Our robotics laboratory builds arms that handle everyday objects, and now needs a dexterous five-finger hand for them. We'll use it for grasping research and lend it to partner groups.

1. Volume: 20 hands a year. The maker is a small precision machining shop with an electronics bench. There is no budget for moulds or dies, and one technician assembles each hand.
2. It bolts to an arm flange to ISO 9409-1-31.5-4-M5: 40 mm across, four M5 on a 31.5 mm circle and one 5 mm dowel. It must come off and return at the same angle without undoing the flange.
3. All drives and drive electronics sit in the hand. Only electrical cables pass the wrist.
4. At most 340 mm from flange to the furthest fingertip, and 125 mm across the row of four fingers.
5. Each finger reaches at least 95 mm from knuckle to tip. Beyond the knuckle it is at most 25 mm wide.
6. Mass at most 1.7 kg, with everything beyond the flange.
7. Every finger bends 90° at the knuckle, swings 20° to each side, and curls its outer part. The thumb must meet the index fingertip.
8. Each fingertip carries 1 kg with the finger straight and level, preferably without a time limit.
9. A knuckle goes from straight to 90° within 0.8 s.
10. The hand reports joint positions, the load on each finger, and forces and moments at each fingertip.
11. Supply: 24 V DC, 6 A. Our stop button has two contact loops. Opening either must cut the drives while control and sensing stay on.
12. A damaged finger can be exchanged with hand tools.
13. Use is indoors, dry, at 15 to 30 °C.

---

**What the load and the width leave open**

The fingertip load settles most of this hand. With a 105 mm finger, an object rests on the centre of the tip's dome, 95.8 mm from the knuckle. There 1 kg asks 9.81 N × 95.8 mm = 0.94 N m, before the finger's own weight. Closing 90° in 0.8 s asks 113°/s.

Only cables may pass the wrist, so tendons from motors in the forearm are out. I want one small drive that I can repeat. A flat 24 V outer-rotor motor, 21.2 × 10.4 mm, gives 3.2 mN m at 6,000 rpm. A strain wave reducer of 100:1 measures 20 × 13.6 mm. End to end on one axis they take 24.0 mm, which leaves 1 mm of the permitted finger width for walls and bearings. So they lie parallel, 23.25 mm apart, with a small toothed belt between them. That belt also lets me trim the ratio.

The other choice is five different fingers or five alike. Alike means 100 modules a year that differ only in the grip pads glued to index and thumb, one set of fixtures and one spare for any position. A shorter little finger isn't worth losing that.

**Two axes at one knuckle**

If flexion and spread each had a motor, flexion alone would need 0.94 / (0.0032 × 0.75) = 392:1, taking 75 % efficiency. The joint would then turn at 36,000 / 392 = 92°/s and need 0.98 s, which is too slow. A bevel differential lets both motors work on either axis. Turning together they flex the finger, and turning against each other they spread it. The window is now 196:1 to 320:1. Pulleys of 20 and 53 teeth give 265:1, which means 1.27 N m rated, 2.98 N m at the 0.33 A current limit, and 136°/s.

Both drives lie in a base 24.66 mm wide, one turned half round against the other. Each reducer turns a hub at the knuckle through a 4 mm belt of 3 mm pitch with steel cords, 20 teeth to 20. At the peak each side passes 1.49 N m, so the belt pulls 1.49 / 9.55 mm = 156 N. Ten teeth in mesh each bear 4 N per mm of width, or 160 N in all. That is almost no margin, and the belt is the first thing I'll test. The middle of the output pulley's rim lies between its two 6 × 10 bearings, so the pull doesn't tip it.

The mitre gears are hardened, module 1 with 14 teeth. At a mean radius of 5.83 mm their teeth pass 255 N. Circlips on the cross shaft tie the side gears together and keep their thrust off the side plates. The cross shaft runs in bronze eccentrics, which tension the belts without an idler rubbing on them.

The yoke carries the finger and measures its load, so it is one piece of milled 42CrMo4 with strain gauges on its neck. The neck is 4 mm wide and 5 mm deep. The full 2.98 N m sideways gives 2,980 / 13.3 mm³ = 224 MPa nominal. I estimate 380 MPa at the fillets against a yield of 750, still to be tested.

**The outer joints**

The third drive fits in the proximal link, with its reducer on the middle joint's axis. The middle link can't hold a fourth: between its hubs, of 7 and 5 mm radius, only 13 mm remain of its 25. The end joint therefore follows the middle one at 1:1. A crossed bar wouldn't keep that ratio over 90°, but two crossed steel wires on equal 13 mm drums do.

The price is that one motor carries both joints. A load of 1 kg asks 9.81 × (40.8 + 15.8) mm = 0.56 N m, and the links' own weight 0.01. With a 42-tooth pulley the drive would give only 0.50 rated. The 53-tooth pulley would help, but with its belt it is 17.35 mm across, and the middle link's recess is 16.4. So this pulley has 49 teeth and measures 16.1 mm with its belt. At 245:1 the drive gives 0.59 N m rated and 1.38 at the peak. The rated torque is about 4 % more than the load and the links ask, so only a test can show whether it holds them without a time limit.

The larger belt needs room. It would pass the frame's post with 0.06 mm to spare and, at 90° of curl, run 0.7 mm into the middle link, so both are cut back there. The pulley's inner edge is turned back 0.2 mm, since it would pass the reducer's screw heads with only 0.1 to spare. Its rim reaches 0.8 mm past the bearing plate that shields it, so its outer face is turned back 0.3 mm, away from the joint cap of a neighbour that crowds it. That leaves 2.0 mm of teeth for the 2 mm belt. At the drive's peak the end joint takes 0.38 N m, or 57 N in a wire that breaks at 160, so the wires are drawn to 29 N.

The links are milled from 7075, with pockets open to the cutter and square holes that a broach can pass through. Shafts and bushes are turned, while belt flanges and the flat caps over the joints are laser-cut. The proximal shell is 0.8 mm sheet bent to a U. The back of the hand is printed in nylon powder, since a curved cover at 20 a year can't pay for a mould. Motors, reducers, gears, bearings and belts are bought.

**Palm, thumb and wrist**

A straight finger at 20° of spread moves its tip 36 mm sideways. To clear a straight neighbour it would need a pitch of about 52 mm, which no hand within 125 mm has. I set the pitch at 27.3 mm, step the knuckles by up to 5 mm, and leave the controller to keep neighbours apart.

The thumb is the same module on a fixed wedge, raised 24° and rolled 45°. A further motor to swing its base would add mass that I don't have. The pinch works without it. With the index at 80° flexion, 13° spread and 11° at each outer joint, and the thumb at 39°, 11° and 11°, the tips' dome centres lie 19.3 mm apart. Two radii of 9.6 make 19.2, so they touch with hardly any further movement.

A post stays on the arm. Its M5 heads span about 40 mm, so its bore is 41. The wrist cone slides over the post's 50 mm spigot, a dowel sets the angle, and three M6 cone-point screws enter seats 0.1 mm low, which draws the cone down onto the shoulder.

**Wires and the stop**

Each base has a board for its two motors, and each finger's back has one for the third. Five wires cross the knuckle in a free loop. The sensor cable crosses both outer drums beside the wires, so curling doesn't stretch it. Spring contacts join each module to the palm.

Each stop loop holds one of two switches in series in the motor supply, while the logic has its own. The 2,200 µF buffer capacitor empties through 12 Ω. Its time constant is 26 ms, so a pulse of 0.1 s leaves about 2 % of the voltage.

**Building and repair**

Flexsplines are pressed to their outputs first, while an anvil can still stand in the empty cup. Then come grease, covers, motors and belts. The finished finger joins the differential, which goes into its base. The side plates close it, the eccentrics tension the belts, and the base's board goes on last.

To exchange one of the four fingers, the technician takes off the back shell, capacitor and palm board, then four M2.5 screws. The thumb's saddle is screwed from under the wrist plate, so the wrist has to come off first.

**Against the request**

- Flange, and removal at the same angle: met, with a 40 mm recess, four holes on 31.5 mm and a 5 mm dowel hole, and the post's own dowel for the angle.
- All drives inside: met, with 15 motors.
- Height: met, 299 mm of 340 from the flange face. Row of fingers: met with the fingers parallel, about 109 mm of 125 with the harness at its edge.
- Reach: met, 105 mm against 95. Finger width: met, 21.7 mm of 25 over the grip pads.
- Mass: missed. I estimate 1.81 kg, to be weighed. The post narrows to 46 mm at the arm, and the wrist cone's end is 4.5 mm thick; at 58 and 8.5 mm they would weigh 0.04 kg more. At least 0.11 kg must still come off, first from the walls of post, wrist cone and wrist ring; how much they can spare has to be worked out.
- Movement: each module alone meets it, but the assembled hand misses the corners. Neighbours limit the spread. The thumb may bend only 34° at −20° of spread, and the full 90° from +12°. Spread has no stop of its own, and the yoke meets a gear at 21°, so a stop that acts before the gear must be added. The capacitor and its clamp must move out of the thumb's way, and the thumb's range be worked out again. A question for the buyer: is it enough if a finger swings 20° while its neighbours swing along?
- Pinch: met.
- 1 kg per tip: not shown yet. It is within the drives' rated torque at the 75 % efficiency I assume, but the middle joint needs 72 %, so that has to be measured before release. This joint has the least to spare: besides the links' own weight it holds (0.59 − 0.01) N m / 56.6 mm = 10.2 N, against 9.81. Whether it does so without a time limit, or how long until the winding is too hot, is to be tested.
- Speed: 0.66 s at rated speed. Run-up and loaded motion are to be tested.
- Sensing: fitted, accuracy to be tested after calibration.
- Supply: met, 15 × 0.33 A = 5 A and 0.2 A for logic, of 6 A. Stop: to be tested. There are no brakes, so a stopped hand may let go of its object. The finger's motor has only 2.9 mm free behind it and the hand no mass to spare for them, so the handbook must forbid holding anything over people, or anything that would do harm if dropped. The hazard stays open until the buyer says whether the partner groups can work under that rule; if not, room and mass must be found for brakes. Whether someone caught can push a stopped finger open is to be tested.
- Finger exchange: met with hand tools, slower for the thumb.
- Environment: met for dry rooms, since the joints have no rubbing seals. How warm the motors run at 30 °C is to be tested.
- Moulds and dies: none for the parts we make. The motor, reducer, gears, knuckle belt and potentiometer are made to order and the contact blocks are moulded, so their suppliers must be asked whether they charge for tooling.
- Volume: whether one technician can keep up with 20 hands a year has to be worked out from the hours that the first one takes.

One more thing to watch is the index harness, which passes the thumb's cable loop with an estimated 2 mm to spare.

The model that follows still lacks the rest of the lightening, the spread stop and the capacitor's new place. Mass, that stop, the thumb's range, the middle joint's efficiency and the buyer's answers hold up its release.

design.py (build123d, millimetres) builds the pieces and their assembly, and ends with product, the parts list, where each made piece names the folder of its shop programs. Its other words: bodies: what moves as one, the first standing still; joins: how the copies of a body hold; joints: a tree, each at 0 in the pose drawn; couples: gears, screws, belts and cables; cables: drawn only; order: each copy with the way it comes from, and how far; show: about six seconds of the product at work; stands: false if it is held, hung or bolted down; mounted: what a wall, door or bench holds; yearly: how many are made in a year; spec: the ratings, loads, sizes and flows of such a product; drives: what moves each axis; tools: tool points with their payload. Part 1 of 4:

FILE: design.py
"""Five-finger dexterous hand: five identical modules with three drives and four joints each, on a palm and wrist."""
import math
from collections import defaultdict, namedtuple

from build123d import *


# Finger module. Origin at the knuckle, z along the straight finger, x along the flexion axis, +y toward the back.
PROXIMAL, MIDDLE, DISTAL = 55, 25, 25
PIP, DIP, REACH = PROXIMAL, PROXIMAL + MIDDLE, PROXIMAL + MIDDLE + DISTAL
LINK_HALF, TIP_R = 10, 9.6
FLEXION, SPREAD, OVERRUN, CURL_STOP = 90, 20, 3, 91  # hard stops lie just beyond the controller's limits of flexion

# Drive, common to all fifteen. Heights count along the reducer's axis from its input face
MOTOR_D, MOTOR_L, MOTOR_FLANGE, ROTOR_D, MOTOR_PCD, MOTOR_FLAT, BAY_R = 21.2, 10.4, 3.4, 19.6, 14, 0.8, 11
REDUCER_D, REDUCER_L, REDUCER_RATIO, SPLINE_T, SPLINE_PCD = 20, 13.6, 100, 3.5, 16.8
CUP_D, CUP_L, CUP_ROOM, JOURNAL, SQUARE = 13, 8, 0.3, (-8.3, -11.3), 3.5
WALL, PULLEY, OUTBOARD, PILOT, GENERATOR = (0.5, 2), (2.2, 4.7), 4.9, -6, (-3.2, -0.2)
RIM_ROOM, RIM_GAP, REDUCER_COVER_T = (5.4, 7), 0.2, 1  # cap and cover stand clear of the flexspline's rim between these radii
SHAFT_D, SHAFT_SEAT_D, SHAFT_COLLAR_D, SHAFT_FLAT = 2, 3, 4, 1.2
BELT_SPAN, BELT_SLIDE, KEY_HOLE, MOTOR_FLANGE_D, GUIDE_T = 23.25, 0.5, 2.5, (4, 7), 0.3
BELT_PLAY = 0.25  # at each edge of a belt, which is slit to +-0.3
STAKE_W, STAKE_H, MOTOR_LIP_R = 0.3, 0.15, 1.6  # a pulley's lips are rolled over its flanges
# A belt's pitch; its groove's depth, flank angle and width at the floor; the cords' height over the pulley, and the thickness of its back
Belt = namedtuple("Belt", "pitch depth flank floor cord back")
TN10, AT3 = Belt(1, 0.45, 35, 0.12, 0.11, 0.35), Belt(3, 1, 25, 1.55, 0.2, 0.8)
Teeth = namedtuple("Teeth", "count belt outside")
MOTOR_TEETH, INPUT_TEETH, BASE_TEETH, KNUCKLE_TEETH = (Teeth(count, belt, round(count * belt.pitch / math.pi - 2 * belt.cord, 2))
                                                       for count, belt in ((20, TN10), (49, TN10), (53, TN10), (20, AT3)))
Bearing = namedtuple("Bearing", "bore outside width flange flange_t")
F682ZZ, F692ZZ, MF106ZZ = Bearing(2, 5, 2.3, 6.1, 0.6), Bearing(2, 6, 3, 7.5, 0.8), Bearing(6, 10, 3, 11.2, 0.6)
F682 = Bearing(2, 5, 1.5, 6.1, 0.5)  # the only one without shields: it runs in the reducer's grease
PRESS, UNDERSIZE, BOND_GAP, FLOAT, PLAY, LEAD_IN = 0.02, 0.01, 0.03, 0.03, 0.05, 0.3
SHAFT_R, SHAFT_BORE = (SHAFT_D - 0.01) / 2, SHAFT_D + BOND_GAP  # journals slide into their ball bearings
SPLINE_SCREWS = [(s * SPLINE_PCD / 2 * math.sqrt(0.5),) * 2 for s in (1, -1)]

# Base
BASE_L, BASE_HALF, BASE_DEEP, SIDE_T = 64.1, 12.33, 21.8, 2.5
BASE_TOP, BASE_BOTTOM, BASE_CORNER, CHEEK_R = -12.6, -60.5, 11, 6.8
SIDE_IN = BASE_HALF - SIDE_T
BASE_FACE = SIDE_IN - OUTBOARD
CORE = BASE_FACE + WALL[1]
TRAIN_Y, KNUCKLE_SPAN = 10.8, 27.1  # the slack belt's 27, and 0.1 for play and pretension
REDUCER_Z = -math.sqrt(KNUCKLE_SPAN ** 2 - TRAIN_Y ** 2)
BASE_MOTOR_Z = REDUCER_Z - BELT_SPAN
SIDE_POSTS, SIDE_POST_D, SIDE_SPIGOT = [(1.7, -14.8), (0, -37)], 4.2, 0.7  # the posts enter the side plate and locate it
MOUNT_X, MOUNT_Z = 3.5, -36.25
THUMB_DOWELS, THUMB_DOWEL_D, THUMB_DOWEL_L = [(0, MOUNT_Z), (1, -25.5)], 2.5, 6
BASE_BOARD, BASE_BOARD_SCREW, BASE_BOARD_T, LEAD_GAP = (-10.5, -14, 10.5, 16.5), 7.3, 1, 0.8
MOTOR_SOCKET_Y, POT_SOCKET_Y, KNUCKLE_SOCKET_Y = -10, -4.5, 10.5
# The knuckle belt pulls 67 N at rated torque and 156 N at the peak; each of the ten teeth in mesh bears 4 N a mm of width, 160 N in all.
KNUCKLE_RIM, OUTPUT_FLANGE_D, BELT_ROOM, BELT_ISLAND, OUTPUT_BOSS_R = (6.4, 10.9), (15, 20), 10.5, 7.3, 6.4
CHEEK_FLOOR, OUTPUT_FLOOR = BASE_HALF - 1.2, 11.5
BELT_WAY = Vector(-TRAIN_Y, -REDUCER_Z) / KNUCKLE_SPAN  # y and z, from the output toward the knuckle
POT_BORE, POT_T, POT_SEAT, POT_LEAD_Y = 11.7, 0.5, SIDE_IN + 0.3, -5.9
POT_TAB_W, POT_TAB_R, POT_TAB_H = 1.8, 6.1, 0.8
ECCENTRIC_D, ECCENTRIC_T, ECCENTRIC_SEAT_D, VERNIER_PCD, THROW = 12.2, 0.9, 6, 8.6, 0.4
ECCENTRIC_AT = (-THROW * BELT_WAY.Y, THROW * BELT_WAY.X)  # square to the belt, so that the whole throw acts along it
PROBES = (12, 2.5, BASE_L + BASE_BOTTOM - BASE_BOARD_T)
CONTACTS, CONTACT_SCREW = (PROBES[0], BASE_DEEP - BASE_BOARD[3], 6.5), (3.5, -66)
CONTACT_END = BASE_BOTTOM - BASE_BOARD_T - CONTACTS[2]

# Differential knuckle
# At the peak of 1.49 N m a side gear's teeth pass 255 N: 380 MPa at the root, 1330 MPa on the flank, and 84 N of thrust.
MITRE_MODULE, MITRE_COUNT, MITRE_ANGLE, MITRE_FACE, MITRE_FRONT, MITRE_BACK, MITRE_BORE = 1, 14, 25, 3.3, 4.3, 8, 5
MITRE_PITCH_D = MITRE_MODULE * MITRE_COUNT
MITRE_BACKLASH, DOG_HALF, YOKE_DOG_H = 0.03, 3.6, 1.5  # 0.25 degrees at the knuckle
PIN_D, CROSS_ARM_D, HUB_BORE, HUB_WEB, HUB_RECESS_R, HUB_CONE_GAP = 3, 4, 6, 9.05, 7.35, 0.25
PIN_BORE, CROSS_ARM_BORE = PIN_D + FLOAT, CROSS_ARM_D + FLOAT
SHIM_D, SHIM_T, CIRCLIP_T, CIRCLIP_GROOVE = 8, 0.2, 0.4, (3.8, 0.5)  # DIN 988 and DIN 471
CIRCLIP_BORE, CIRCLIP_BACK, CIRCLIP_LUG, CIRCLIP_GAP, CIRCLIP_HOLE = 3.7, 0.9, (1.7, 2.2), 0.8, 1
SHIM_X = HUB_WEB + PLAY
CIRCLIP_END = SHIM_X + SHIM_T + CIRCLIP_T
CROSS_D, CROSS_HALF, CROSS_FLAT, CROSS_KEY, CROSS_BORE, CROSS_END, COLLAR_R, COLLAR_END = 10, 3.7, 3.4, 4, 4.5, 12.2, 2.7, 4
BUSH_D, YOKE_HALF, YOKE_END, YOKE_OUT, YOKE_WAIST, BRIDGE, BRIDGE_HALF = 4, 4, -4, 10.2, 8.7, (8.3, 11.5), 2.6
ARCH_HALF, ARCH_R, ARCH_OUT, ARCH_STOP = 3.5, (10.8, 12.2), 12, 5.5
NECK, NECK_Y, NECK_FILLET, PILOT_D, FOOT_FLANGE, FOOT_FLANGE_T = (4, 5), 1, 1, 4, (-9.3, -3.2, 9.3, 6.9), 1.9
FOOT_SCREWS = [(s * 6.7, y) for s in (1, -1) for y in (-0.6, 4.3)]

# Proximal link
PIP_FACE = REDUCER_L - LINK_HALF
MOTOR_Z = PIP - BELT_SPAN
FOOT, FOOT_FRONT, BACK, FRAME_POST = (17.5, 20.8), -7.5, 10.8, (6.6, 39.3, 46.8)  # the post's front, lower and upper face
BARREL_R, BARREL_END, BARREL_BAND, SEAM, DRUM_ROOT = 11, -4.4, (-3, 3.6), 0.25, -5.5
TRUNNION_D, TONGUE_BUSH_D, PLATE_SPIGOT = 6, 7.5, (3, 0.5)
SHELL_T, SHELL_CENTRE, SHELL_TOP, SHELL_SIDE_TOP, SHELL_NOTCH = 0.8, -3.5, 43, 40.5, (3.5, 3.5)
SHELL_IN = LINK_HALF - SHELL_T
SHELL_SCREWS = [(7, 19.3), (8.7, 41)]
PLATE_SCREWS = [(0, 43.3), (8.7, 45.2)]
COVER_SCREW, COVER_SPAN, COVER_H, SMALL_BOARD_T = (2.4, 43.3), (17.5, 46.6), 2.8, 0.8
JOINT_CAP_D, BEARING_CAP_D, CAP_T, CAP_GAP = 13.6, 8.5, 0.3, 0.1
BEARING_END = LINK_HALF - CAP_T - CAP_GAP  # the bearings in the finger's flanks end under their caps
FINGER_OUTBOARD, END_BEARING, PLATE_BOSS_D = BEARING_END - F682ZZ.width - PIP_FACE, BEARING_END - F692ZZ.width, 6.6
PLATE_BOSS, END_BOSS = PIP_FACE + FINGER_OUTBOARD + F682ZZ.flange_t, END_BEARING + F692ZZ.flange_t
BACK_CHAMFER, BACK_SEAMS = 0.6, [(s * 5, 0.2) for s in (1, -1)]  # x and depth of the seams along the links' backs
FINGER_BOARD, MOTOR_SOCKET_Z, SENSOR_SOCKET_Z = (-8, 18.7, 8, 45.5), 26, 36.5

# Middle and distal links
CHEEK_IN, CHEEK_HALF, CAP_R, CAP_GROOVE, TONGUE, TONGUE_HALF = 7.8, 5, 7, (1.6, 0.3), (4.2, 5.6), 2.5
BAND, BAND_R, BLOCK_END, JIG_HOLE = (61.5, 69.5), 12.5, 72.6, (3, 69)
CHEEK_SCREWS, CHEEK_PINS, CHEEK_PIN_D, CHEEK_PIN_L = [(7.2, 66.2), (7.2, 70.4)], [(-3.6, 68.9), (3.6, 68.9)], 1.5, 4
DRUM_R, DRUM_END, WIRE_D, EXTENSOR_X, FLEXOR_X = 6.5, 0.15 - CHEEK_IN, 0.45, -7, -6.1  # each wire has a plane of its own
WIRE_R = DRUM_R + WIRE_D / 2
ANCHOR_LEAN, ANCHOR_RUN, WIRE_HOLE, FERRULE = 27, 4.2, 0.55, (1.1, 2)
TENSION_LUG, TERMINAL, TERMINAL_W = (9.5, 50.3), (2.8, 4.6, 8.6), 2.5  # the lug's inner face and top; the terminal's shank and body
HUB_HALF, BEAM, SEAT, MAGNET_SLOT = 7, (7, 3), (88.8, 91.2), (-1.6, 2.4)
SENSOR_D, SENSOR_T, SENSOR_SCREW, SENSOR_LEAD, SENSOR_POST, SENSOR_TOP = 16, 1.8, 5.6, 6.1, 4.4, 97.5
SPOKE_RELIEF = 0.4
TIP_BOARD = (2.5, 8.3)  # inner and outer radius
TIP_START, TIP_BORE, TIP_CEILING, TIP_SEAT, TIP_HOLE = 85.5, 17.4, 96.5, 101.5, 5.5
DOME_Z = REACH - math.sqrt(TIP_R ** 2 - (TIP_HOLE / 2) ** 2)
DOME_HOLE = Pos(0, 0, DOME_Z) * Rot(-60, 0, 0)
PAD_T, PROXIMAL_PAD, MIDDLE_PAD = 1, (21, 37.5, 160), (62.3, 69.5, 100)  # from, to, degrees of wrap

# Palm. Knuckle x and z; pose as flexion, spread and the two outer joints
INDEX_X, FINGER_PITCH = 29, 27.3
KNUCKLES = {name: (INDEX_X - k * FINGER_PITCH, z) for k, (name, z) in enumerate((("index", 192), ("middle", 196), ("ring", 191), ("little", 186)))}
THUMB_AT, THUMB_YAW, THUMB_RISE, THUMB_ROLL = (42, -29, 124), 29, 24, 45
POSE = {"index": (0, 7.5, 0), "middle": (37, -0.5, 17), "ring": (49.5, -4.5, 20), "little": (51.5, -4, 20), "thumb": (14, 15, 0)}
PALM_T, PALM_DROP, PALM_RIGHT, PALM_LEFT, STRIP_T = 3, 15, 40, -60.4, 1.5
PALM_OUT = BASE_DEEP + PALM_T
MOUNTS = [(x + s * MOUNT_X, z + MOUNT_Z) for x, z in KNUCKLES.values() for s in (-1, 1)]
STANDOFF_L, BOARD_T = 17, 1.6
BOARD_Y = -PALM_OUT - STANDOFF_L
STANDOFFS, BOARD_POST = [(-47.5, 158.5), (-0.5, 140.5), (-27.5, 97)], (35, 97.5)
PALM_BOARD = [(-51, 162), (-51, 106.5), (-31, 106.5), (-31, 88), (-24, 82), (26, 82), (26, 87.5), (40, 87.5), (40, 106), (26, 106),
              (26, 118.5), (19.5, 121), (12.5, 127.5), (8.5, 136), (6.8, 142), (6.8, 151), (4.5, 153), (4.5, 159), (2, 162)]
CAPACITOR_AT, CAPACITOR_SLANT, CAPACITOR_D, CAPACITOR_L, CLAMP_SCREW = (24, 152.5), 40, 12.5, 40, (10, 2.7)
CLAMP_HALF, CLAMP_WALL, CLAMP_BORE = 6, 1.1, CAPACITOR_D / 2 + 0.8 * PAD_T  # its pad is squeezed by a fifth
FINGER_SOCKETS = {"index": (-47, 117, 270), "middle": (0.3, 147.5, 180), "ring": (-37, 110, 0), "little": (-47, 131, 270), "thumb": (23, 94, 90)}  # x, z, turn
THERMISTOR_SOCKET, CAPACITOR_SOCKET, STOP_SOCKET = (3.5, 133), (-25, 155.5), (-45, 111)
BACK_SHELL_SCREWS = [(-52, 124), (30, 138), (-10, 171), (0, 101)]
RIBBON_X, RIBBON_W, RIBBON_T = -8.5, 21, 0.3
SLEEVED_D, TIE_W, TIE_T, TIE_HEAD = 4, 2.5, 1, 4.5

# Wrist
WRIST_Y = -8
POST_D, POST_H, SPIGOT_D, POST_BORE = (46, 56), 21, 50, 41
CONE_D, CONE_KNEE, CONE_TOP, SET_SCREW_Z, SET_SCREW_ANGLES = (64, 51), 35, 50, 27.5, (-66, 54, 174)
POINT_D, POINT_DEPTH, SEAT_DROP = 1.5, 2, 0.1  # ISO 4027 cone points; their seats lie lower, so they draw the cone onto the post's shoulder
POST_DOWEL, POST_DOWEL_L, POST_DOWEL_Z = Rot(0, 0, 90), 6, 24
ARM_FLANGE_D, ARM_PCD, ARM_BORE, ARM_DOWEL_D, POST_FLOOR = 40, 31.5, 20, 5, (2, 7)  # fits an arm's flange to ISO 9409-1-31.5-4-M5
WRIST_PILOT, WRIST_PCD, NECK_D, WRIST_BORE, WRIST_DOWEL_D, WRIST_DOWEL_L = 31.5, 38, 45, 26, 3, 10
RING_Z, RING_D, RING_STEP_D, RING_FLOOR, RING_LEDGE, RING_PCD = (54, 58, 80), 72, 58, 60.5, 68, 65
PLATE_D, PLATE_TOP, WRIST_BOARD_R = 86, 86, 28.5
RING_ROOM_R, BOARD_BOSS_R, BOARD_BOSS_H = 29, 2.5, 1.5
FRONT_FEET, BACK_FEET = [(-35, -20.8), (-25, -20.8)], [(-13, 20.8), (13, 20.8)]
SADDLE_HALF, SADDLE_FEET = 13.5, [(4.5, -10), (4.5, 10)]


def around(d, angles):
    return [(d / 2 * math.cos(math.radians(a)), d / 2 * math.sin(math.radians(a))) for a in angles]


WRIST_BOLTS, RING_BOLTS = around(WRIST_PCD, (45, 135, 225, 315)), around(RING_PCD, (48, 138, 188, 335))
CONE_BOLTS, WRIST_BOARD_SCREWS = around(WRIST_PCD, (0, 90, 180, 270)), around(51, (0, 90, 180))
WRIST_DOWEL, RING_MARK = around(WRIST_PCD, [112.5])[0], (*around(RING_STEP_D, [-96])[0], 56.3)
VERNIER_THREADS, VERNIER_HOLES = ([(ECCENTRIC_AT[0] + y, ECCENTRIC_AT[1] + z) for y, z in around(VERNIER_PCD, [270 + k * 360 / count for k in range(count)])] for count in (8, 7))
POST_R, POINT_SEAT_R, ECCENTRIC_START = (SPIGOT_D - PLAY) / 2, POINT_D / 2 + POINT_DEPTH + SEAT_DROP, CIRCLIP_END + FLOAT
CONE_ROOF, RING_SEAT = CONE_TOP - 4.5, RING_Z[1] + 7

SEATS = {name: Pos(x, 0, z) for name, (x, z) in KNUCKLES.items()}
SEATS["thumb"] = Pos(THUMB_AT) * Rot(0, 0, -THUMB_YAW) * Rot(0, 90 - THUMB_RISE, 0) * Rot(0, 0, -THUMB_ROLL)


def at(place, *point):
    return list((place * Pos(*point)).position)


def way(place, *direction):
    return list((place * Pos(*direction)).position - place.position)


def anchor(x, z, s):
    """The seat of a wire's ferrule on the lug behind the drum at height z. Its z runs on along the wire's tangent, upward for s = 1 and downward for -1."""
    return Pos(x, 0, z) * Rot(-s * ANCHOR_LEAN, 0, 0) * Pos(0, WIRE_R, s * ANCHOR_RUN) * Rot(0, 90 - s * 90, 0)


def swung(y, z, angle):
    """Where a point of a link lies after this much flexion about the origin."""
    return tuple(at(Rot(angle, 0, 0), 0, y, z)[1:])


# The saddle's seat is its plane z = 0, under the back of the thumb's base; x runs up the slope.
SADDLE_NORMAL = Vector(way(SEATS["thumb"], 0, -1, 0))
SADDLE = Plane(at(SEATS["thumb"], 0, BASE_DEEP + STRIP_T, MOUNT_Z), Vector(0, 0, 1) - SADDLE_NORMAL * SADDLE_NORMAL.Z, SADDLE_NORMAL).location
SADDLE_SLOPE, SADDLE_H = math.degrees(math.acos(SADDLE_NORMAL.Z)), SADDLE.position.Z - PLATE_TOP
SADDLE_SOLE = Rot(0, SADDLE_SLOPE, 0) * Pos(0, 0, -SADDLE_H)
SADDLE_SCREWS = [at(SADDLE.inverse() * SEATS["thumb"], s * MOUNT_X, BASE_DEEP, MOUNT_Z)[:2] for s in (-1, 1)]
CAPACITOR = Pos(CAPACITOR_AT[0], -PALM_OUT - CAPACITOR_D / 2, CAPACITOR_AT[1]) * Rot(0, -CAPACITOR_SLANT, 0)
CLAMP_SEAT = CAPACITOR_D / 2 - 13.5

# ---------------------------------------------------------------- holes
X, Y, Z = Vector(1, 0, 0), Vector(0, 1, 0), Vector(0, 0, 1)
PITCH = {1.6: 0.35, 2: 0.4, 2.5: 0.45, 3: 0.5, 6: 1}
CLEAR = {1.6: 1.8, 2: 2.2, 2.5: 2.7, 3: 3.4}
SUNK_HEAD = {1.6: 3, 2: 4.48, 2.5: 5.6, 3: 6.72}  # ISO 7046 for M1.6, else ISO 10642
# kind: drill, ream and tap go through; blind is tapped to that depth, dowel reamed and pit drilled; flat is a counterbore;
# sink takes a countersunk head; lead chamfers a mouth. out points out of the hole's mouth.
Bore = namedtuple("Bore", "kind at out d depth")


def sunk(point, out, size, depth):
    return [Bore("drill", point, out, CLEAR[size], depth), Bore("sink", point, out, SUNK_HEAD[size], SUNK_HEAD[size] / 2)]


def counterbored(point, out, size, depth, d, deep):
    return [Bore("flat", point, out, d, deep), Bore("drill", point, out, CLEAR[size], depth)]


def led_in(kind, point, out, d, depth):
    return [Bore(kind, point, out, d, depth), Bore("lead", point, out, d, LEAD_IN)]


def flanged_seat(point, out, bearing, depth):
    floor = tuple(Vector(point) - out * bearing.flange_t)
    return [Bore("flat", point, out, bearing.flange + 0.2, bearing.flange_t), *led_in("ream", floor, out, bearing.outside - UNDERSIZE, depth - bearing.flange_t)]


def plain_seat(point, out, bearing, depth):
    """The bearing's flange lies on the face round it."""
    return led_in("ream", point, out, bearing.outside - UNDERSIZE, depth)


def cap_recess(s, z):
    return Bore("flat", (s * LINK_HALF, 0, z), X * s, BEARING_CAP_D + 0.2, CAP_T)


def end_joint_seat(s):
    """The bearing goes in from the boss inside, its cap from outside."""
    d = F692ZZ.outside - UNDERSIZE
    return [cap_recess(s, DIP), Bore("ream", (s * LINK_HALF, 0, DIP), X * s, d, LINK_HALF - END_BOSS), Bore("lead", (s * END_BOSS, 0, DIP), X * -s, d, LEAD_IN)]


def wire_hole(seat, from_drum=False):
    length = ANCHOR_RUN - 1.2
    return Bore("drill", at(seat, 0, 0.06, -length * from_drum), Vector(way(seat, 0, 0, -1 if from_drum else 1)), WIRE_HOLE, length)


THUMB_DOWEL_IN, OUTPUT_SEAT = (THUMB_DOWEL_L - STRIP_T) / 2, JOURNAL[1] + MF106ZZ.flange_t
HOLES = {
    "base_frame": [h for s in (1, -1) for h in (
        *(Bore("blind", (s * (BASE_FACE - SPLINE_T), s * (y - TRAIN_Y), REDUCER_Z + z), X * s, 1.6, 3.2) for y, z in SPLINE_SCREWS),
        Bore("ream", (s * (BASE_FACE - CUP_L - CUP_ROOM), -s * TRAIN_Y, REDUCER_Z), X * s, MF106ZZ.outside - UNDERSIZE, MF106ZZ.width - MF106ZZ.flange_t),
        Bore("lead", (s * (BASE_FACE + OUTPUT_SEAT), -s * TRAIN_Y, REDUCER_Z), X * -s, MF106ZZ.outside - UNDERSIZE, LEAD_IN),
        Bore("lead", (s * CORE, -s * TRAIN_Y, REDUCER_Z), X * s, REDUCER_D, LEAD_IN),
        *(Bore("blind", (s * (SIDE_IN + SIDE_SPIGOT), s * y, z), X * s, 2, 5) for y, z in SIDE_POSTS),
        *(Bore("blind", (x, s * BASE_DEEP, MOUNT_Z), Y * s, 2.5, 6.3) for x in (-MOUNT_X, MOUNT_X)),
        Bore("blind", (s * BASE_BOARD_SCREW, 0, BASE_BOTTOM), -Z, 1.6, 3.6))] + [
        h for x, z in THUMB_DOWELS for h in led_in("dowel", (x, BASE_DEEP, z), Y, THUMB_DOWEL_D + PRESS, THUMB_DOWEL_IN + 0.2)],
    "base_side": [Bore("flat", (BASE_HALF, *ECCENTRIC_AT), X, ECCENTRIC_D + 0.1, BASE_HALF - CHEEK_FLOOR), Bore("lead", (CHEEK_FLOOR, *ECCENTRIC_AT), X, ECCENTRIC_SEAT_D, LEAD_IN),
                  Bore("ream", (SIDE_IN, *ECCENTRIC_AT), -X, ECCENTRIC_SEAT_D, SIDE_T), *(Bore("tap", (SIDE_IN, y, z), -X, 1.6, CHEEK_FLOOR - SIDE_IN) for y, z in VERNIER_THREADS),
                  *(Bore("drill", (BASE_HALF, s * MOTOR_PCD / 2 - TRAIN_Y, BASE_MOTOR_Z), X, KEY_HOLE, SIDE_T) for s in (1, -1)),
                  *flanged_seat((SIDE_IN, -TRAIN_Y, REDUCER_Z), -X, F682ZZ, SIDE_T), *plain_seat((SIDE_IN, TRAIN_Y, REDUCER_Z), -X, MF106ZZ, SIDE_T),
                  *(h for y, z in SIDE_POSTS for h in (Bore("flat", (SIDE_IN, y, z), -X, SIDE_POST_D, SIDE_SPIGOT), *sunk((BASE_HALF, y, z), X, 2, SIDE_T)))],
    "belt_eccentric": [*led_in("ream", (ECCENTRIC_START, 0, 0), -X, CROSS_ARM_BORE, SIDE_T),
                       *(h for y, z in VERNIER_HOLES for h in sunk((CHEEK_FLOOR + ECCENTRIC_T, y, z), X, 1.6, ECCENTRIC_T))],
    "cross_shaft": led_in("ream", (0, CROSS_FLAT, 0), Y, CROSS_BORE, 2 * CROSS_FLAT),
    "yoke": [Bore("ream", (0, YOKE_OUT, 0), Y, PIN_D + PRESS, 2 * YOKE_OUT), *led_in("ream", (0, YOKE_OUT, 0), Y, BUSH_D, YOKE_OUT - MITRE_BACK),
             *(h for x, y in FOOT_SCREWS for h in sunk((x, y, FOOT[0] - FOOT_FLANGE_T), -Z, 2, FOOT_FLANGE_T))],
    "arched_bracket": [Bore("drill", (0, ARCH_OUT, 0), Y, BUSH_D + 0.15, 2), Bore("drill", (0, -ARCH_OUT, 0), -Y, PIN_D + 0.1, 2)],
    "proximal_frame": [*(Bore("blind", (PIP_FACE - SPLINE_T, y, PIP + z), X, 1.6, 2.8) for y, z in SPLINE_SCREWS),
                       Bore("ream", (PIP_FACE - CUP_L - CUP_ROOM, 0, PIP), X, MF106ZZ.outside - UNDERSIZE, 2.5), Bore("lead", (PIP_FACE + OUTPUT_SEAT, 0, PIP), -X, MF106ZZ.outside - UNDERSIZE, LEAD_IN),
                       wire_hole(anchor(FLEXOR_X, PIP, -1), from_drum=True), Bore("drill", (EXTENSOR_X, BACK, PIP - WIRE_R), Y, CLEAR[1.6], BACK - TENSION_LUG[0]),
                       *(Bore("blind", (PIP_FACE + OUTBOARD + PLATE_SPIGOT[1], y, z), X, 1.6, 3.6) for y, z in PLATE_SCREWS),
                       *(Bore("blind", (s * SHELL_IN, y, z), X * s, 1.6, 3.8) for y, z in SHELL_SCREWS for s in (1, -1)),
                       *(Bore("tap", (x, y, FOOT[0]), -Z, 2, FOOT[1] - FOOT[0]) for x, y in FOOT_SCREWS), Bore("flat", (0, 0, FOOT[0]), -Z, PILOT_D, 1.3),
                       *(Bore("blind", (s * COVER_SCREW[0], BACK, COVER_SCREW[1]), Y, 1.6, 3.2) for s in (1, -1))],
    "bearing_plate": [*plain_seat((PLATE_BOSS, 0, PIP), -X, F682ZZ, LINK_HALF - PLATE_BOSS), cap_recess(1, PIP),
                      *(h for y, z in PLATE_SCREWS for h in (Bore("flat", (PIP_FACE + OUTBOARD, y, z), -X, *PLATE_SPIGOT), *sunk((LINK_HALF, y, z), X, 1.6, LINK_HALF - PIP_FACE - OUTBOARD)))],
    "reducer_cap": [Bore("drill", (-u, v, WALL[0]), Z, CLEAR[1.6], WALL[0]) for u, v in SPLINE_SCREWS],
    "proximal_shell": [h for y, z in SHELL_SCREWS for s in (1, -1) for h in sunk((s * LINK_HALF, y, z), X * s, 1.6, SHELL_T)],
    "back_cover": [h for s in (1, -1) for h in counterbored((s * COVER_SCREW[0], BACK + COVER_H, COVER_SCREW[1]), Y, 1.6, 2, 3.4, 1.3)],
    "middle_link": [*led_in("ream", (TONGUE[1], 0, PIP), X, TONGUE_BUSH_D, TONGUE[1] - TONGUE[0]),
                    *end_joint_seat(1),
                    *(Bore("blind", (-CHEEK_IN, y, z), -X, 1.6, 3.8) for y, z in CHEEK_SCREWS), *(Bore("pit", (-CHEEK_IN, y, z), -X, CHEEK_PIN_D, CHEEK_PIN_L / 2) for y, z in CHEEK_PINS),
                    *(Bore("pit", (s * JIG_HOLE[0], LINK_HALF, JIG_HOLE[1]), Y, 1.5, 2.5) for s in (1, -1))],  # a jig holds the link by these while the wires are set
    "drive_cheek": [*end_joint_seat(-1),
                    *(Bore("drill", (-LINK_HALF, y, z), -X, CHEEK_PIN_D, LINK_HALF - CHEEK_IN) for y, z in CHEEK_PINS),
                    *(h for y, z in CHEEK_SCREWS for h in counterbored((-LINK_HALF, y, z), -X, 1.6, LINK_HALF - CHEEK_IN, 3.4, 1.2))],
    "fingertip": [*(Bore("drill", (x, y, TIP_START + 2.5), Vector(x, y).normalized(), 2.5, 1.2) for x, y in around(2 * TIP_R, (74, 106))),  # for a pin spanner
                  Bore("pit", at(DOME_HOLE, 0, 0, TIP_R), Vector(way(DOME_HOLE, 0, 0, 1)), 2.5, 2)],
    "distal_link": [Bore("ream", (END_BEARING, 0, DIP), X, SHAFT_BORE, 2 * END_BEARING), wire_hole(anchor(EXTENSOR_X, DIP, 1)), wire_hole(anchor(FLEXOR_X, DIP, -1)),
                    *(Bore("tap", (s * SENSOR_SCREW, 0, SEAT[1]), Z, 1.6, SEAT[1] - SEAT[0]) for s in (1, -1))],
    "sensor_body": [Bore("tap", (0, 0, SENSOR_TOP), Z, 2, SENSOR_TOP - SEAT[1]), Bore("drill", (0, SENSOR_LEAD, SEAT[1] + SENSOR_T), Z, 2.2, SENSOR_T),
                    *(Bore("drill", (s * SENSOR_SCREW, 0, SEAT[1] + SENSOR_T), Z, CLEAR[1.6], SENSOR_T) for s in (1, -1))],
    "palm_plate": [*(h for x, z in MOUNTS for h in sunk((x, -PALM_OUT, z), -Y, 2.5, PALM_T)),
                   *(Bore("tap", (x, -PALM_OUT, z), -Y, 2, PALM_T) for x, z in STANDOFFS),
                   Bore("tap", at(CAPACITOR, CLAMP_SCREW[0], CAPACITOR_D / 2, CLAMP_SCREW[1]), -Y, 2.5, PALM_T),
                   *(Bore("blind", (x, y, PLATE_TOP), -Z, 3, 5) for x, y in FRONT_FEET)],
    "back_plate": [*(h for x, z in MOUNTS for h in sunk((x, PALM_OUT, z), Y, 2.5, PALM_T)),
                   *(h for x, z in KNUCKLES.values() for s in (1, -1) for h in sunk((x + s * CONTACT_SCREW[0], PALM_OUT, z + CONTACT_SCREW[1]), Y, 2, PALM_T)),
                   *(Bore("tap", (x, PALM_OUT, z), Y, 2, PALM_T) for x, z in BACK_SHELL_SCREWS),
                   *(Bore("blind", (x, y, PLATE_TOP), -Z, 3, 5) for x, y in BACK_FEET)],
    "thumb_saddle": [*(Bore("drill", (x, y, -PALM_T), -Z, CLEAR[2.5], PALM_T) for x, y in SADDLE_SCREWS),
                     *(h for x, z in THUMB_DOWELS for h in led_in("dowel", at(SADDLE.inverse() * SEATS["thumb"], x, BASE_DEEP + STRIP_T, z), Z, THUMB_DOWEL_D - PRESS, PALM_T + 0.5)),
                     *(Bore("blind", at(SADDLE_SOLE, x, y, 0), Vector(way(SADDLE_SOLE, 0, 0, -1)), 3, 5) for x, y in SADDLE_FEET)],
    "board_post": [Bore("blind", (0, 0, 0), -Z, 3, 5), Bore("blind", (0, -4, BOARD_POST[1] - PLATE_TOP), -Y, 2, 4.5)],
    "capacitor_clamp": [Bore("drill", (CLAMP_SCREW[0], CLAMP_SEAT, CLAMP_SCREW[1]), -Y, CLEAR[2.5], CAPACITOR_D / 2 - CLAMP_SEAT)],
    "wrist_plate": [*(Bore("tap", (x, y, PLATE_TOP), Z, 2.5, PLATE_TOP - RING_Z[2]) for x, y in RING_BOLTS),
                    *(h for x, y in [*FRONT_FEET, *BACK_FEET, *(at(SADDLE * SADDLE_SOLE, *p, 0)[:2] for p in SADDLE_FEET)]
                      for h in sunk((x, y - WRIST_Y, RING_Z[2]), -Z, 3, PLATE_TOP - RING_Z[2])),
                    Bore("drill", (BOARD_POST[0], BOARD_Y + 4 - WRIST_Y, PLATE_TOP), Z, CLEAR[3], PLATE_TOP - RING_Z[2])],
    "wrist_ring": [*(h for x, y in RING_BOLTS for h in (Bore("flat", (x, y, RING_Z[1]), -Z, 4.8, RING_SEAT - RING_Z[1]), Bore("drill", (x, y, RING_Z[2]), Z, CLEAR[2.5], RING_Z[2] - RING_SEAT))),
                   *(Bore("blind", (x, y, RING_LEDGE), Z, 2, 5.3) for x, y in WRIST_BOARD_SCREWS), Bore("pit", RING_MARK, Vector(*RING_MARK[:2]).normalized(), 2.5, 3),
                   *led_in("ream", (*WRIST_DOWEL, RING_Z[0]), -Z, WRIST_DOWEL_D + FLOAT, RING_FLOOR - RING_Z[0]),
                   *(Bore("drill", (x, y, RING_FLOOR), Z, CLEAR[3], RING_FLOOR - RING_Z[0]) for x, y in WRIST_BOLTS)],
    "wrist_neck": [*(Bore("tap", (x, y, RING_Z[0]), Z, 3, RING_Z[0] - CONE_TOP) for x, y in WRIST_BOLTS + CONE_BOLTS),
                   *led_in("ream", (*WRIST_DOWEL, RING_Z[0]), Z, WRIST_DOWEL_D - PRESS, RING_Z[0] - CONE_TOP)],
    "post": [*(Bore("drill", (x, y, POST_FLOOR[0]), -Z, 5.5, POST_FLOOR[1] - POST_FLOOR[0]) for x, y in around(ARM_PCD, (45, 135, 225, 315))),
             *led_in("ream", (0, ARM_PCD / 2, POST_FLOOR[0]), -Z, ARM_DOWEL_D, POST_FLOOR[1] - POST_FLOOR[0]),
             *led_in("ream", at(POST_DOWEL, POST_R, 0, POST_DOWEL_Z), Vector(way(POST_DOWEL, 1, 0, 0)), WRIST_DOWEL_D - PRESS, 5),
             *(Bore(kind, (x, y, SET_SCREW_Z - SEAT_DROP), Vector(x, y).normalized(), d, depth) for x, y in around(2 * POST_R, SET_SCREW_ANGLES)
               for kind, d, depth in (("pit", 2, POINT_DEPTH + 0.3), ("sink", 2 * POINT_SEAT_R, POINT_SEAT_R)))],
    "wrist_cone": [*(Bore("drill", (x, y, CONE_TOP), Z, CLEAR[3], CONE_TOP - CONE_ROOF) for x, y in CONE_BOLTS),
                   *led_in("ream", (*WRIST_DOWEL, CONE_TOP), Z, WRIST_DOWEL_D + FLOAT, CONE_TOP - CONE_ROOF),
                   *(Bore("tap", (x, y, SET_SCREW_Z), Vector(x, y).normalized(), 6, 7.5) for x, y in around(CONE_D[0], SET_SCREW_ANGLES))],
}
UP = (Align.CENTER, Align.CENTER, Align.MIN)


def drill(piece):
    """Cuts a piece's holes. A blind thread is drilled two pitches deeper, a dowel's hole half a millimetre."""
    cutters = []
    for hole in HOLES[piece]:
        mouth, r = Plane(hole.at, z_dir=-hole.out), hole.d / 2
        if hole.kind == "sink":
            cutters.append(Solid.make_cone(r, 0, hole.depth, mouth))
        elif hole.kind == "lead":
            cutters.append(Solid.make_cone(r + hole.depth, r - hole.depth, 2 * hole.depth, mouth))
        else:
            cutters.append(Solid.make_cylinder(r, hole.depth, mouth))
        if hole.kind == "blind":
            cutters.append(Solid.make_cylinder((hole.d - PITCH[hole.d]) / 2, hole.depth + 2 * PITCH[hole.d], mouth))
        elif hole.kind == "pit":
            cutters.append(Solid.make_cone(r, 0, 0.55 * r, mouth.offset(hole.depth)))
        elif hole.kind == "dowel":
            cutters.append(Solid.make_cylinder(r - 0.07, hole.depth + 0.5, mouth))
    add(cutters, mode=Mode.SUBTRACT)


# ---------------------------------------------------------------- sketches and features that many pieces use
def disc(r, *centres):
    with BuildSketch() as sketch:
        with Locations(*(centres or [(0, 0)])):
            Circle(r)
    return sketch.sketch


def outline(*corners):
    """A polygon; a corner's third number is its radius."""
    with BuildSketch() as sketch:
        points = [tuple(c[:2]) for c in corners]
        clockwise = sum((b[0] - a[0]) * (b[1] + a[1]) for a, b in zip(points, points[1:] + points[:1])) > 0
        Polygon(*points[::-1 if clockwise else 1], align=None)
        for u, v, r in (c for c in corners if len(c) == 3 and c[2]):
            fillet(sketch.vertices().sort_by_distance((u, v, 0))[0], r)
    return sketch.sketch


def mirrored(corners):
    """The other half of a symmetric outline."""
    return [(-u, *rest) for u, *rest in corners[::-1]]


def panel(u0, v0, u1, v1, r=0):
    return outline((u0, v0, r), (u1, v0, r), (u1, v1, r), (u0, v1, r))


def combined(plus, minus=(), within=None):
    with BuildSketch() as sketch:
        for shape in plus:
            add(shape)
        for shape in minus:
            add(shape, mode=Mode.SUBTRACT)
        if within:
            add(within, mode=Mode.INTERSECT)
    return sketch.sketch


def along_x(sketch, x0, x1, mode=Mode.ADD):
    """Extrudes a sketch of (y, z)."""
    return extrude(Plane.YZ.offset(x0) * sketch, x1 - x0, X, mode=mode)


def along_y(sketch, y0, y1, mode=Mode.ADD):
    """Extrudes a sketch of (x, z)."""
    return extrude(Plane.XZ.offset(-y0) * sketch, y1 - y0, Y, mode=mode)


def along_z(sketch, z0, z1, mode=Mode.ADD):
    return extrude(Plane.XY.offset(z0) * sketch, z1 - z0, Z, mode=mode)


def turned(corners, mode=Mode.ADD):
    """Revolves a section of (radius, z)."""
    return revolve(Plane.XZ * outline(*corners), Axis.Z, mode=mode)


def flatted(d, flat):
    """A round with a flat toward -x."""
    return combined([disc(d / 2)], [panel(-d, -d, -flat, d)])


def ring(inner, outer, *centres):
    return combined([disc(outer, *centres)], [disc(inner, *centres)])


def slot(r, start, end):
    return wrapped([(*start, r), (*end, r)])


def toothed(teeth):
    """A pulley's outline, with its belt's own grooves, as pulley stock has them."""
    belt, tip = teeth.belt, teeth.outside / 2
    mouth = belt.floor / 2 + belt.depth * math.tan(math.radians(belt.flank))
    groove = outline((tip - belt.depth, -belt.floor / 2), (tip, -mouth), (tip + 1, 0), (tip, mouth), (tip - belt.depth, belt.floor / 2))
    with BuildSketch() as sketch:
        Circle(tip)
        with PolarLocations(0, teeth.count):
            add(groove, mode=Mode.SUBTRACT)
    return sketch.sketch


def wrapped(wheels):
    """The area inside a belt that runs anticlockwise round these wheels (x, y, radius); one on its back has a negative radius."""
    normals = [math.atan2(y1 - y0, x1 - x0) - math.acos((r0 - r1) / math.hypot(x1 - x0, y1 - y0)) for (x0, y0, r0), (x1, y1, r1) in zip(wheels, wheels[1:] + wheels[:1])]
    with BuildSketch() as sketch:
        with BuildLine():
            arcs = []
            for k, (x, y, r) in enumerate(wheels):
                wrap = (normals[k] - normals[k - 1]) % math.copysign(math.tau, r)
                arcs.append(ThreePointArc(*((x + r * math.cos(a), y + r * math.sin(a)) for a in (normals[k - 1] + t * wrap for t in (0, 0.5, 1)))))
            for k, arc in enumerate(arcs):
                Line(arcs[k - 1] @ 1, arc @ 0)
        make_face()
    return sketch.sketch


CUT = Mode.SUBTRACT


def score(vees, back):
    """Cuts vees of 90 degrees (x, depth) along a link's back: a seam on its face, a chamfer on its edge."""
    for x, depth in vees:
        along_z(outline((x, back - depth), (x + 2 * depth, back + depth), (x - 2 * depth, back + depth)), 0, REACH, CUT)


def lip_height(inner, spigot):
    """Of a pulley's lip beyond its flange, before it is staked."""
    return STAKE_H * ((spigot + STAKE_W) ** 2 - inner ** 2) / (spigot ** 2 - inner ** 2)


def flange_spigots(rim, inner, spigot, staked):
    """A spigot for the flange on each side of a pulley's rim, and the lip that holds it."""
    along_z(disc(spigot), rim[0] - GUIDE_T, rim[1] + GUIDE_T)
    outer, height = (spigot + STAKE_W, STAKE_H) if staked else (spigot, lip_height(inner, spigot))
    for z, s in zip(rim, (-1, 1)):
        along_z(ring(inner, outer), z + s * GUIDE_T, z + s * (GUIDE_T + height))


# ---------------------------------------------------------------- base and knuckle
def base_outline():
    """It ends short of the board, so that the flex leads pass under it."""
    return panel(-BASE_DEEP, BASE_BOTTOM + LEAD_GAP, BASE_DEEP, BASE_TOP, BASE_CORNER)


def belt_lane():
    """The room of a knuckle belt and its two wheels."""
    wheels = (0, 0), (TRAIN_Y, REDUCER_Z)
    island = combined([slot(BELT_ISLAND, *wheels)], [disc(BELT_ROOM, *wheels)])
    return combined([slot(BELT_ROOM, *wheels), panel(TRAIN_Y + 4, -30, 23, 0)], [island])


CABLE_REBATE = 5.3
BASE_SLEEVE, FINGER_SLEEVE, SENSOR_SLEEVE = (4.7, BASE_DEEP - 1, -27), (4.9, BACK + 1, FOOT[0] - 2), (-8.1, FRAME_POST[0] - 1, 41.5)
LOOP_STRAIGHT, LOOP_FLEXED = Vector(-11.5, 32, 0), Vector(0, 21, 0)  # crown of the knuckle cable's loop at each end of flexion, halfway round the knuckle


def make_base_frame():
    """Holds two drives, the second turned half round about z."""
    graze = Vector(-TRAIN_Y, REDUCER_Z) + Vector(BELT_WAY.Y, -BELT_WAY.X) * (REDUCER_D / 2 - 1)  # where a belt's lane opens into the other reducer's bore
    lane = combined([belt_lane(), slot(2, *(tuple(graze + BELT_WAY * run)[:2] for run in (-3.8, 3.8)))])
    with BuildPart() as frame:
        along_x(base_outline(), -CORE, CORE)
        along_x(panel(-3, BASE_BOTTOM, 3, BASE_BOTTOM + 5.5), -SIDE_IN, SIDE_IN)  # foot for the board
        for s in (1, -1):
            along_x(disc((SIDE_POST_D - PRESS) / 2, *((s * y, z) for y, z in SIDE_POSTS)), s * CORE, s * (SIDE_IN + SIDE_SPIGOT))
            along_x(panel(s * (BASE_DEEP - 1.3), -42, s * BASE_DEEP, -31), 0, -s * SIDE_IN)  # guard of the motor belt
        for s in (1, -1):
            reducer, motor = (-s * TRAIN_Y, REDUCER_Z), (-s * TRAIN_Y, BASE_MOTOR_Z)
            along_x(disc(REDUCER_D / 2, reducer), s * (BASE_FACE - SPLINE_T), s * SIDE_IN, CUT)
            along_x(disc(CUP_D / 2 + CUP_ROOM, reducer), s * (BASE_FACE - CUP_L - CUP_ROOM), s * CORE, CUT)
            along_x(Rot(0, 90 + s * 90, 0) * lane, s * (BASE_FACE + OUTPUT_SEAT), -s * CORE, CUT)
            bay = combined([disc(BAY_R, motor), panel(-s * 6, BASE_BOTTOM - 1, -s * 23, BASE_MOTOR_Z + 5), panel(-s * 8, BASE_MOTOR_Z - 4, s * 0.8, BASE_MOTOR_Z + 4, 1.5)])
            along_x(bay, s * (BASE_FACE + WALL[0]), -s * SIDE_IN, CUT)
            along_x(motor_holes(*motor), s * (BASE_FACE + WALL[0]), s * CORE, CUT)
        x, y, z = BASE_SLEEVE
        along_x(panel(y - 0.6, -45, BASE_DEEP, BASE_TOP), CABLE_REBATE, CORE, CUT)  # rebate for the knuckle cable, and seat of its sleeve
        along_x(panel(y - 1, z - 6.5, y + 4, BASE_TOP, 1.5), x - 1, CORE, CUT)
        drill("base_frame")
    return frame.part


def motor_holes(y, z):
    """The pulley's hole, and two slots in which the motor slides to tension its belt."""
    with BuildSketch() as sketch:
        with Locations((y, z)):
            Circle(MOTOR_FLANGE_D[1] / 2 + BELT_SLIDE)
            with Locations((-MOTOR_PCD / 2, 0), (MOTOR_PCD / 2, 0)):
                SlotCenterToCenter(BELT_SLIDE, CLEAR[1.6], rotation=90)
    return sketch.sketch


def make_base_side():
    output = (TRAIN_Y, REDUCER_Z)
    cheek = wrapped([(*ECCENTRIC_AT, CHEEK_R), (0, REDUCER_Z, 12.5)])
    tab_slot = slot(POT_TAB_W / 2, *(tuple(BELT_WAY * r)[:2] for r in (POT_TAB_R - THROW, CHEEK_R + 1)))
    with BuildPart() as side:
        along_x(combined([base_outline(), cheek]), SIDE_IN, BASE_HALF)
        fillet([e for e in side.edges().filter_by(Axis.X) if abs(e.center().Y) < 10.5 and abs(e.center().Z - BASE_TOP) < 0.01], 1)
        along_x(combined([belt_lane()], [disc(CHEEK_R, ECCENTRIC_AT), disc(OUTPUT_BOSS_R, output)]), SIDE_IN, CHEEK_FLOOR, CUT)
        along_x(ring(OUTPUT_BOSS_R, BELT_ROOM - 0.3, output), SIDE_IN, OUTPUT_FLOOR, CUT)
        along_x(ring(POT_BORE / 2 - THROW - PLAY, CHEEK_R + 1, ECCENTRIC_AT), SIDE_IN, POT_SEAT, CUT)  # the potentiometer's track floats on this seat
        along_x(tab_slot, SIDE_IN, CHEEK_FLOOR, CUT)
        along_x(slot(1.25, (-2.7, -7.6), (POT_LEAD_Y, -17)), SIDE_IN, OUTPUT_FLOOR, CUT)  # its lead is bonded into these grooves, under both belts
        along_x(slot(1.25, (POT_LEAD_Y, -17), (POT_LEAD_Y, BASE_BOTTOM)), SIDE_IN, SIDE_IN + 0.4, CUT)
        for s in (1, -1):  # lightening pockets over the motors
            along_x(outline((s * 4, -37.5, 3.5), (s * 19.5, -37.5, 3.5), (s * 19.5, -57.5, 9), (s * 4, -57.5, 3.5)), SIDE_IN, BASE_HALF - 1, CUT)
        drill("base_side")
    return side.part


MOTOR_HUB = (PULLEY[0] - GUIDE_T, PULLEY[1] + GUIDE_T)


def make_motor_pulley(staked=True):
    with BuildPart() as pulley:
        along_z(toothed(MOTOR_TEETH), *PULLEY)
        flange_spigots(PULLEY, MOTOR_LIP_R, MOTOR_FLANGE_D[0] / 2, staked)
        along_z(flatted(SHAFT_D, MOTOR_FLAT), *MOTOR_HUB, CUT)
    return pulley.part


def make_belt_flange(spigot, outside):
    """One is staked to each side of a driving pulley, and keeps the belt on track."""
    return make_ring(spigot + 0.15, outside, 0, GUIDE_T)


def make_motor_flange():
    return make_belt_flange(*MOTOR_FLANGE_D)


def make_output_flange():
    return make_belt_flange(*OUTPUT_FLANGE_D)


INPUT_RECESS = (PLATE_BOSS_D + 0.4, FINGER_OUTBOARD - 0.15)  # diameter and floor


def make_input_pulley(teeth=INPUT_TEETH, recess=INPUT_RECESS):
    """In the finger, its rim reaches over the outer bearing."""
    with BuildPart() as pulley:
        along_z(toothed(teeth), *PULLEY)
        along_z(flatted(SHAFT_SEAT_D, SHAFT_FLAT), *PULLEY, CUT)
        if recess:
            along_z(disc(recess[0] / 2), recess[1], PULLEY[1], CUT)
            along_z(ring(6.5, 9), PULLEY[0], PULLEY[0] + 0.2, CUT)  # clears the heads of the spline screws
            along_z(disc(9), PULLEY[1] - 0.3, PULLEY[1], CUT)  # keeps the rim away from a neighbour's joint cap
    return pulley.part


def make_base_pulley():
    return make_input_pulley(BASE_TEETH, None)


def shaft_end(face, bearing, collar, s):
    """From an input shaft's tip to its collar: journal, shoulder for the bearing at face, and a wheel's seat."""
    tip, shoulder, r = face + s * bearing.width, face - s * FLOAT, (SHAFT_SEAT_D - BOND_GAP) / 2
    return [(SHAFT_R - 0.2, tip), (SHAFT_R, tip - s * LEAD_IN), (SHAFT_R, shoulder), (r - 0.15, shoulder), (r, shoulder - s * LEAD_IN), (r, collar), (SHAFT_COLLAR_D / 2, collar)]


def shaft_ends(outboard):
    return shaft_end(PILOT, F682, GENERATOR[1], -1), shaft_end(outboard, F682ZZ, PULLEY[0], 1)


def make_input_shaft(outboard=FINGER_OUTBOARD):
    """Wave generator and pulley sit on its flat, each against the collar; its shoulders stand between the two bearings."""
    inner, outer = shaft_ends(outboard)
    with BuildPart() as shaft:
        turned([(0, inner[0][1]), *inner, *outer[::-1], (0, outer[0][1])])
        along_z(panel(-3, -3, BOND_GAP / 2 - SHAFT_FLAT, 3), PILOT, outboard, CUT)
    return shaft.part


def make_base_shaft():
    return make_input_shaft(OUTBOARD)


def make_reducer_cover():
    """Sealed onto a base reducer's circular spline, it keeps the grease in and the belt's dust out"""
    notches = [slot(1.7, (-u, v), (-2 * u, 2 * v)) for u, v in SPLINE_SCREWS]
    with BuildPart() as cover:
        along_z(combined([ring(CAP_BORE / 2, REDUCER_D / 2 - PLAY)], notches), 0, REDUCER_COVER_T)
        along_z(disc(RIM_ROOM[1]), 0, RIM_GAP, CUT)
    return cover.part


OUTPUT_COLLAR, OUTPUT_START, OUTPUT_SHOULDER, OUTPUT_LIP_R = 3.45, -BASE_FACE - JOURNAL[1], SIDE_IN - MF106ZZ.flange_t, OUTPUT_BOSS_R + 0.3
OUTPUT_WEB = (6.6, 9)

def make_output_pulley(staked=True):
    """z counts outward from the middle of the base. Its rim reaches over both its bearings. Its square bears 270 MPa at the peak, against a yield of 360."""
    r = (MF106ZZ.bore - UNDERSIZE) / 2
    with BuildPart() as pulley:
        along_z(toothed(KNUCKLE_TEETH), *KNUCKLE_RIM)
        flange_spigots(KNUCKLE_RIM, OUTPUT_LIP_R, OUTPUT_FLANGE_D[0] / 2, staked)
        for span in ((0, OUTPUT_WEB[0]), (OUTPUT_WEB[1], BASE_HALF)):
            along_z(disc(OUTPUT_LIP_R), *span, CUT)
        turned([(0, OUTPUT_START + SQUARE / 2 + LEAD_IN), (SQUARE / 2 + LEAD_IN, OUTPUT_START), (OUTPUT_COLLAR, OUTPUT_START), (OUTPUT_COLLAR, OUTPUT_SHOULDER),
                (r, OUTPUT_SHOULDER), (r, BASE_HALF - LEAD_IN), (r - 0.15, BASE_HALF), (0, BASE_HALF)])
        along_z(panel(-SQUARE / 2, -SQUARE / 2, SQUARE / 2, SQUARE / 2), OUTPUT_START, BASE_HALF, CUT)
    return pulley.part


HUB_CONE = [(MITRE_PITCH_D + HUB_CONE_GAP - z, z) for z in (KNUCKLE_RIM[0], MITRE_BACK)]


def make_belt_hub():
    """A driven mitre gear lies in its cone, with its dogs in the two slots; the potentiometer lies in its recess."""
    with BuildPart() as hub:
        along_z(toothed(KNUCKLE_TEETH), *KNUCKLE_RIM)
        along_z(disc(HUB_RECESS_R), HUB_WEB, KNUCKLE_RIM[1], CUT)
        turned([(0, KNUCKLE_RIM[0]), *HUB_CONE, (0, MITRE_BACK)], CUT)
        for s in (1, -1):
            along_z(panel(-DOG_HALF - 0.9, s * YOKE_HALF, DOG_HALF + 0.9, s * (MITRE_PITCH_D - MITRE_BACK), 0.9), *KNUCKLE_RIM, CUT)
        along_z(disc(HUB_BORE / 2), *KNUCKLE_RIM, CUT)
    return hub.part


def make_belt_eccentric():
    """The cross shaft's bearing, and the knuckle's round cap. Turned from outside by a pin spanner, 60 degrees either way, it sets the belt's centres from 26.75 to 27.45;
    a belt within its tolerance asks for 22 degrees at most. Both belts of a knuckle are slit from one sleeve, so the shaft stays square.
    Its seven holes over the side plate's eight threads lock it every 6.4 degrees, or 0.045 of the centres. It bears 36 MPa at the peak."""
    with BuildPart() as eccentric:
        along_x(disc((ECCENTRIC_SEAT_D - PRESS) / 2, ECCENTRIC_AT), ECCENTRIC_START, CHEEK_FLOOR)
        along_x(disc(ECCENTRIC_D / 2, ECCENTRIC_AT), CHEEK_FLOOR, CHEEK_FLOOR + ECCENTRIC_T)
        drill("belt_eccentric")
    return eccentric.part


def make_bush(section, bore):
    with BuildPart() as bush:
        turned([*section, (bore / 2, section[-1][1]), (bore / 2, section[0][1])])
    return bush.part


def pressed_end(d, tip, s):
    return [((d + PRESS) / 2 - 0.15, tip), ((d + PRESS) / 2, tip + s * LEAD_IN)]


BUSH_SECTION = [((BUSH_D - BOND_GAP) / 2, MITRE_BACK), ((BUSH_D - BOND_GAP) / 2, MITRE_FRONT), (2.2, MITRE_FRONT), (2.2, COLLAR_END + FLOAT)]
SPREAD_BUSH = [*pressed_end(CROSS_BORE, 0.6, 1), ((CROSS_BORE + PRESS) / 2, CROSS_FLAT), (2.8, CROSS_FLAT), (2.8, COLLAR_END)]
HUB_BUSH = [*pressed_end(MITRE_BORE, COLLAR_END + FLOAT, 1), ((MITRE_BORE + PRESS) / 2, MITRE_BACK), ((HUB_BORE - BOND_GAP) / 2, MITRE_BACK), ((HUB_BORE - BOND_GAP) / 2, SHIM_X - UNDERSIZE)]


def make_hub_bush():
    """Carries a gear and its belt hub on the cross shaft. Its collar centres the hub, and bears the gear's thrust against the shim."""
    return make_bush(HUB_BUSH, CROSS_ARM_BORE)


def make_idler_bush():
    return make_bush(BUSH_SECTION, PIN_BORE)


def make_spread_bush():
    """Two carry the spread pin in the cross shaft, at 29 MPa at the peak."""
    return make_bush(SPREAD_BUSH, PIN_BORE)


CROSS_ARM = [(CROSS_D / 2, CROSS_HALF), (COLLAR_R, CROSS_HALF), (COLLAR_R, COLLAR_END), (CROSS_ARM_D / 2, COLLAR_END), (CROSS_ARM_D / 2, CROSS_END - LEAD_IN),
             (CROSS_ARM_D / 2 - LEAD_IN, CROSS_END), (0, CROSS_END)]


def make_cross_shaft():
    """z is the flexion axis, y the spread axis. Its two circlips tie the side gears together, so their thrust doesn't reach the cheeks."""
    with BuildPart() as cross:
        turned([(r, -z) for r, z in CROSS_ARM[::-1]] + CROSS_ARM)
        for s in (1, -1):
            along_y(panel(-6, -6, 6, 6), s * CROSS_FLAT, s * 6, CUT)
            along_z(ring(CIRCLIP_GROOVE[0] / 2, CROSS_ARM_D), s * (CIRCLIP_END - CIRCLIP_GROOVE[1]), s * CIRCLIP_END, CUT)
        along_x(panel(-6, -6, 6, 6), CROSS_KEY, 6, CUT)
        drill("cross_shaft")
    return cross.part


PIN_SHOULDER, PIN_SEAT_R, PIN_HEAD_R = COLLAR_END + FLOAT, (BUSH_D - UNDERSIZE) / 2, (BUSH_D + PRESS) / 2
SPREAD_PIN = [(0, -ARCH_OUT), (1.2, -ARCH_OUT), (PIN_D / 2, LEAD_IN - ARCH_OUT), (PIN_D / 2, PIN_SHOULDER), (PIN_SEAT_R - 0.1, PIN_SHOULDER), (PIN_SEAT_R, PIN_SHOULDER + LEAD_IN),
              (PIN_SEAT_R, MITRE_BACK), (PIN_HEAD_R, MITRE_BACK + LEAD_IN), (PIN_HEAD_R, ARCH_OUT), (0, ARCH_OUT)]


def make_spread_pin():
    """Its head is pressed into the yoke and centres the gear there. It carries no torque, and a punch drives it out."""
    with BuildPart() as pin:
        turned(SPREAD_PIN)
    return pin.part


def make_yoke():
    """Fork, two-axis torque beam and the finger's foot flange in one piece of tempered steel. One arm slides between the dogs of the yoke gear.
    The gauged neck is narrow and set back, to pass between the belts at full spread. At the peak of 2.98 N m arm and bridge bear 320 MPa, the neck 380 and the flange 210,
    against a yield of 750; at rated torque the most is 160, against the 400 that the steel endures."""
    inside, under, (x, y) = MITRE_BACK + UNDERSIZE, FOOT[0] - FOOT_FLANGE_T, (size / 2 for size in NECK)
    arm = [(inside - 1.6, BRIDGE[0], 2), (inside, BRIDGE[0] - 1.6, 2), (inside, YOKE_END + LEAD_IN), (inside + LEAD_IN, YOKE_END), (YOKE_OUT - 0.9, YOKE_END), (YOKE_OUT, YOKE_END + 2.2),
           (YOKE_OUT, BRIDGE[1], 3)]
    neck = [(NECK_Y + y, BRIDGE[1], 3), (NECK_Y + y, under), (NECK_Y - y, under), (NECK_Y - y, BRIDGE[1], NECK_FILLET)]
    flank = [(YOKE_HALF, YOKE_END, 0.5), (YOKE_HALF, DOG_HALF), (BRIDGE_HALF, YOKE_WAIST, 6), (BRIDGE_HALF, BRIDGE[1] - 1), (x, BRIDGE[1] + 0.6, 2.5), (x, under)]
    with BuildPart() as yoke:
        along_x(outline(*arm, *neck, *mirrored(arm)), -LINK_HALF, LINK_HALF)
        along_y(outline(*flank, *mirrored(flank)), -ARCH_OUT, ARCH_OUT, Mode.INTERSECT)
        along_z(panel(*FOOT_FLANGE, 2.5), under, FOOT[0])
        fillet([e for e in yoke.edges() if (e.center() - Vector(0, NECK_Y, under)).length < y + 0.01], NECK_FILLET)
        along_z(disc((PILOT_D - PLAY) / 2), FOOT[0], FOOT[0] + 1)
        drill("yoke")
    return yoke.part
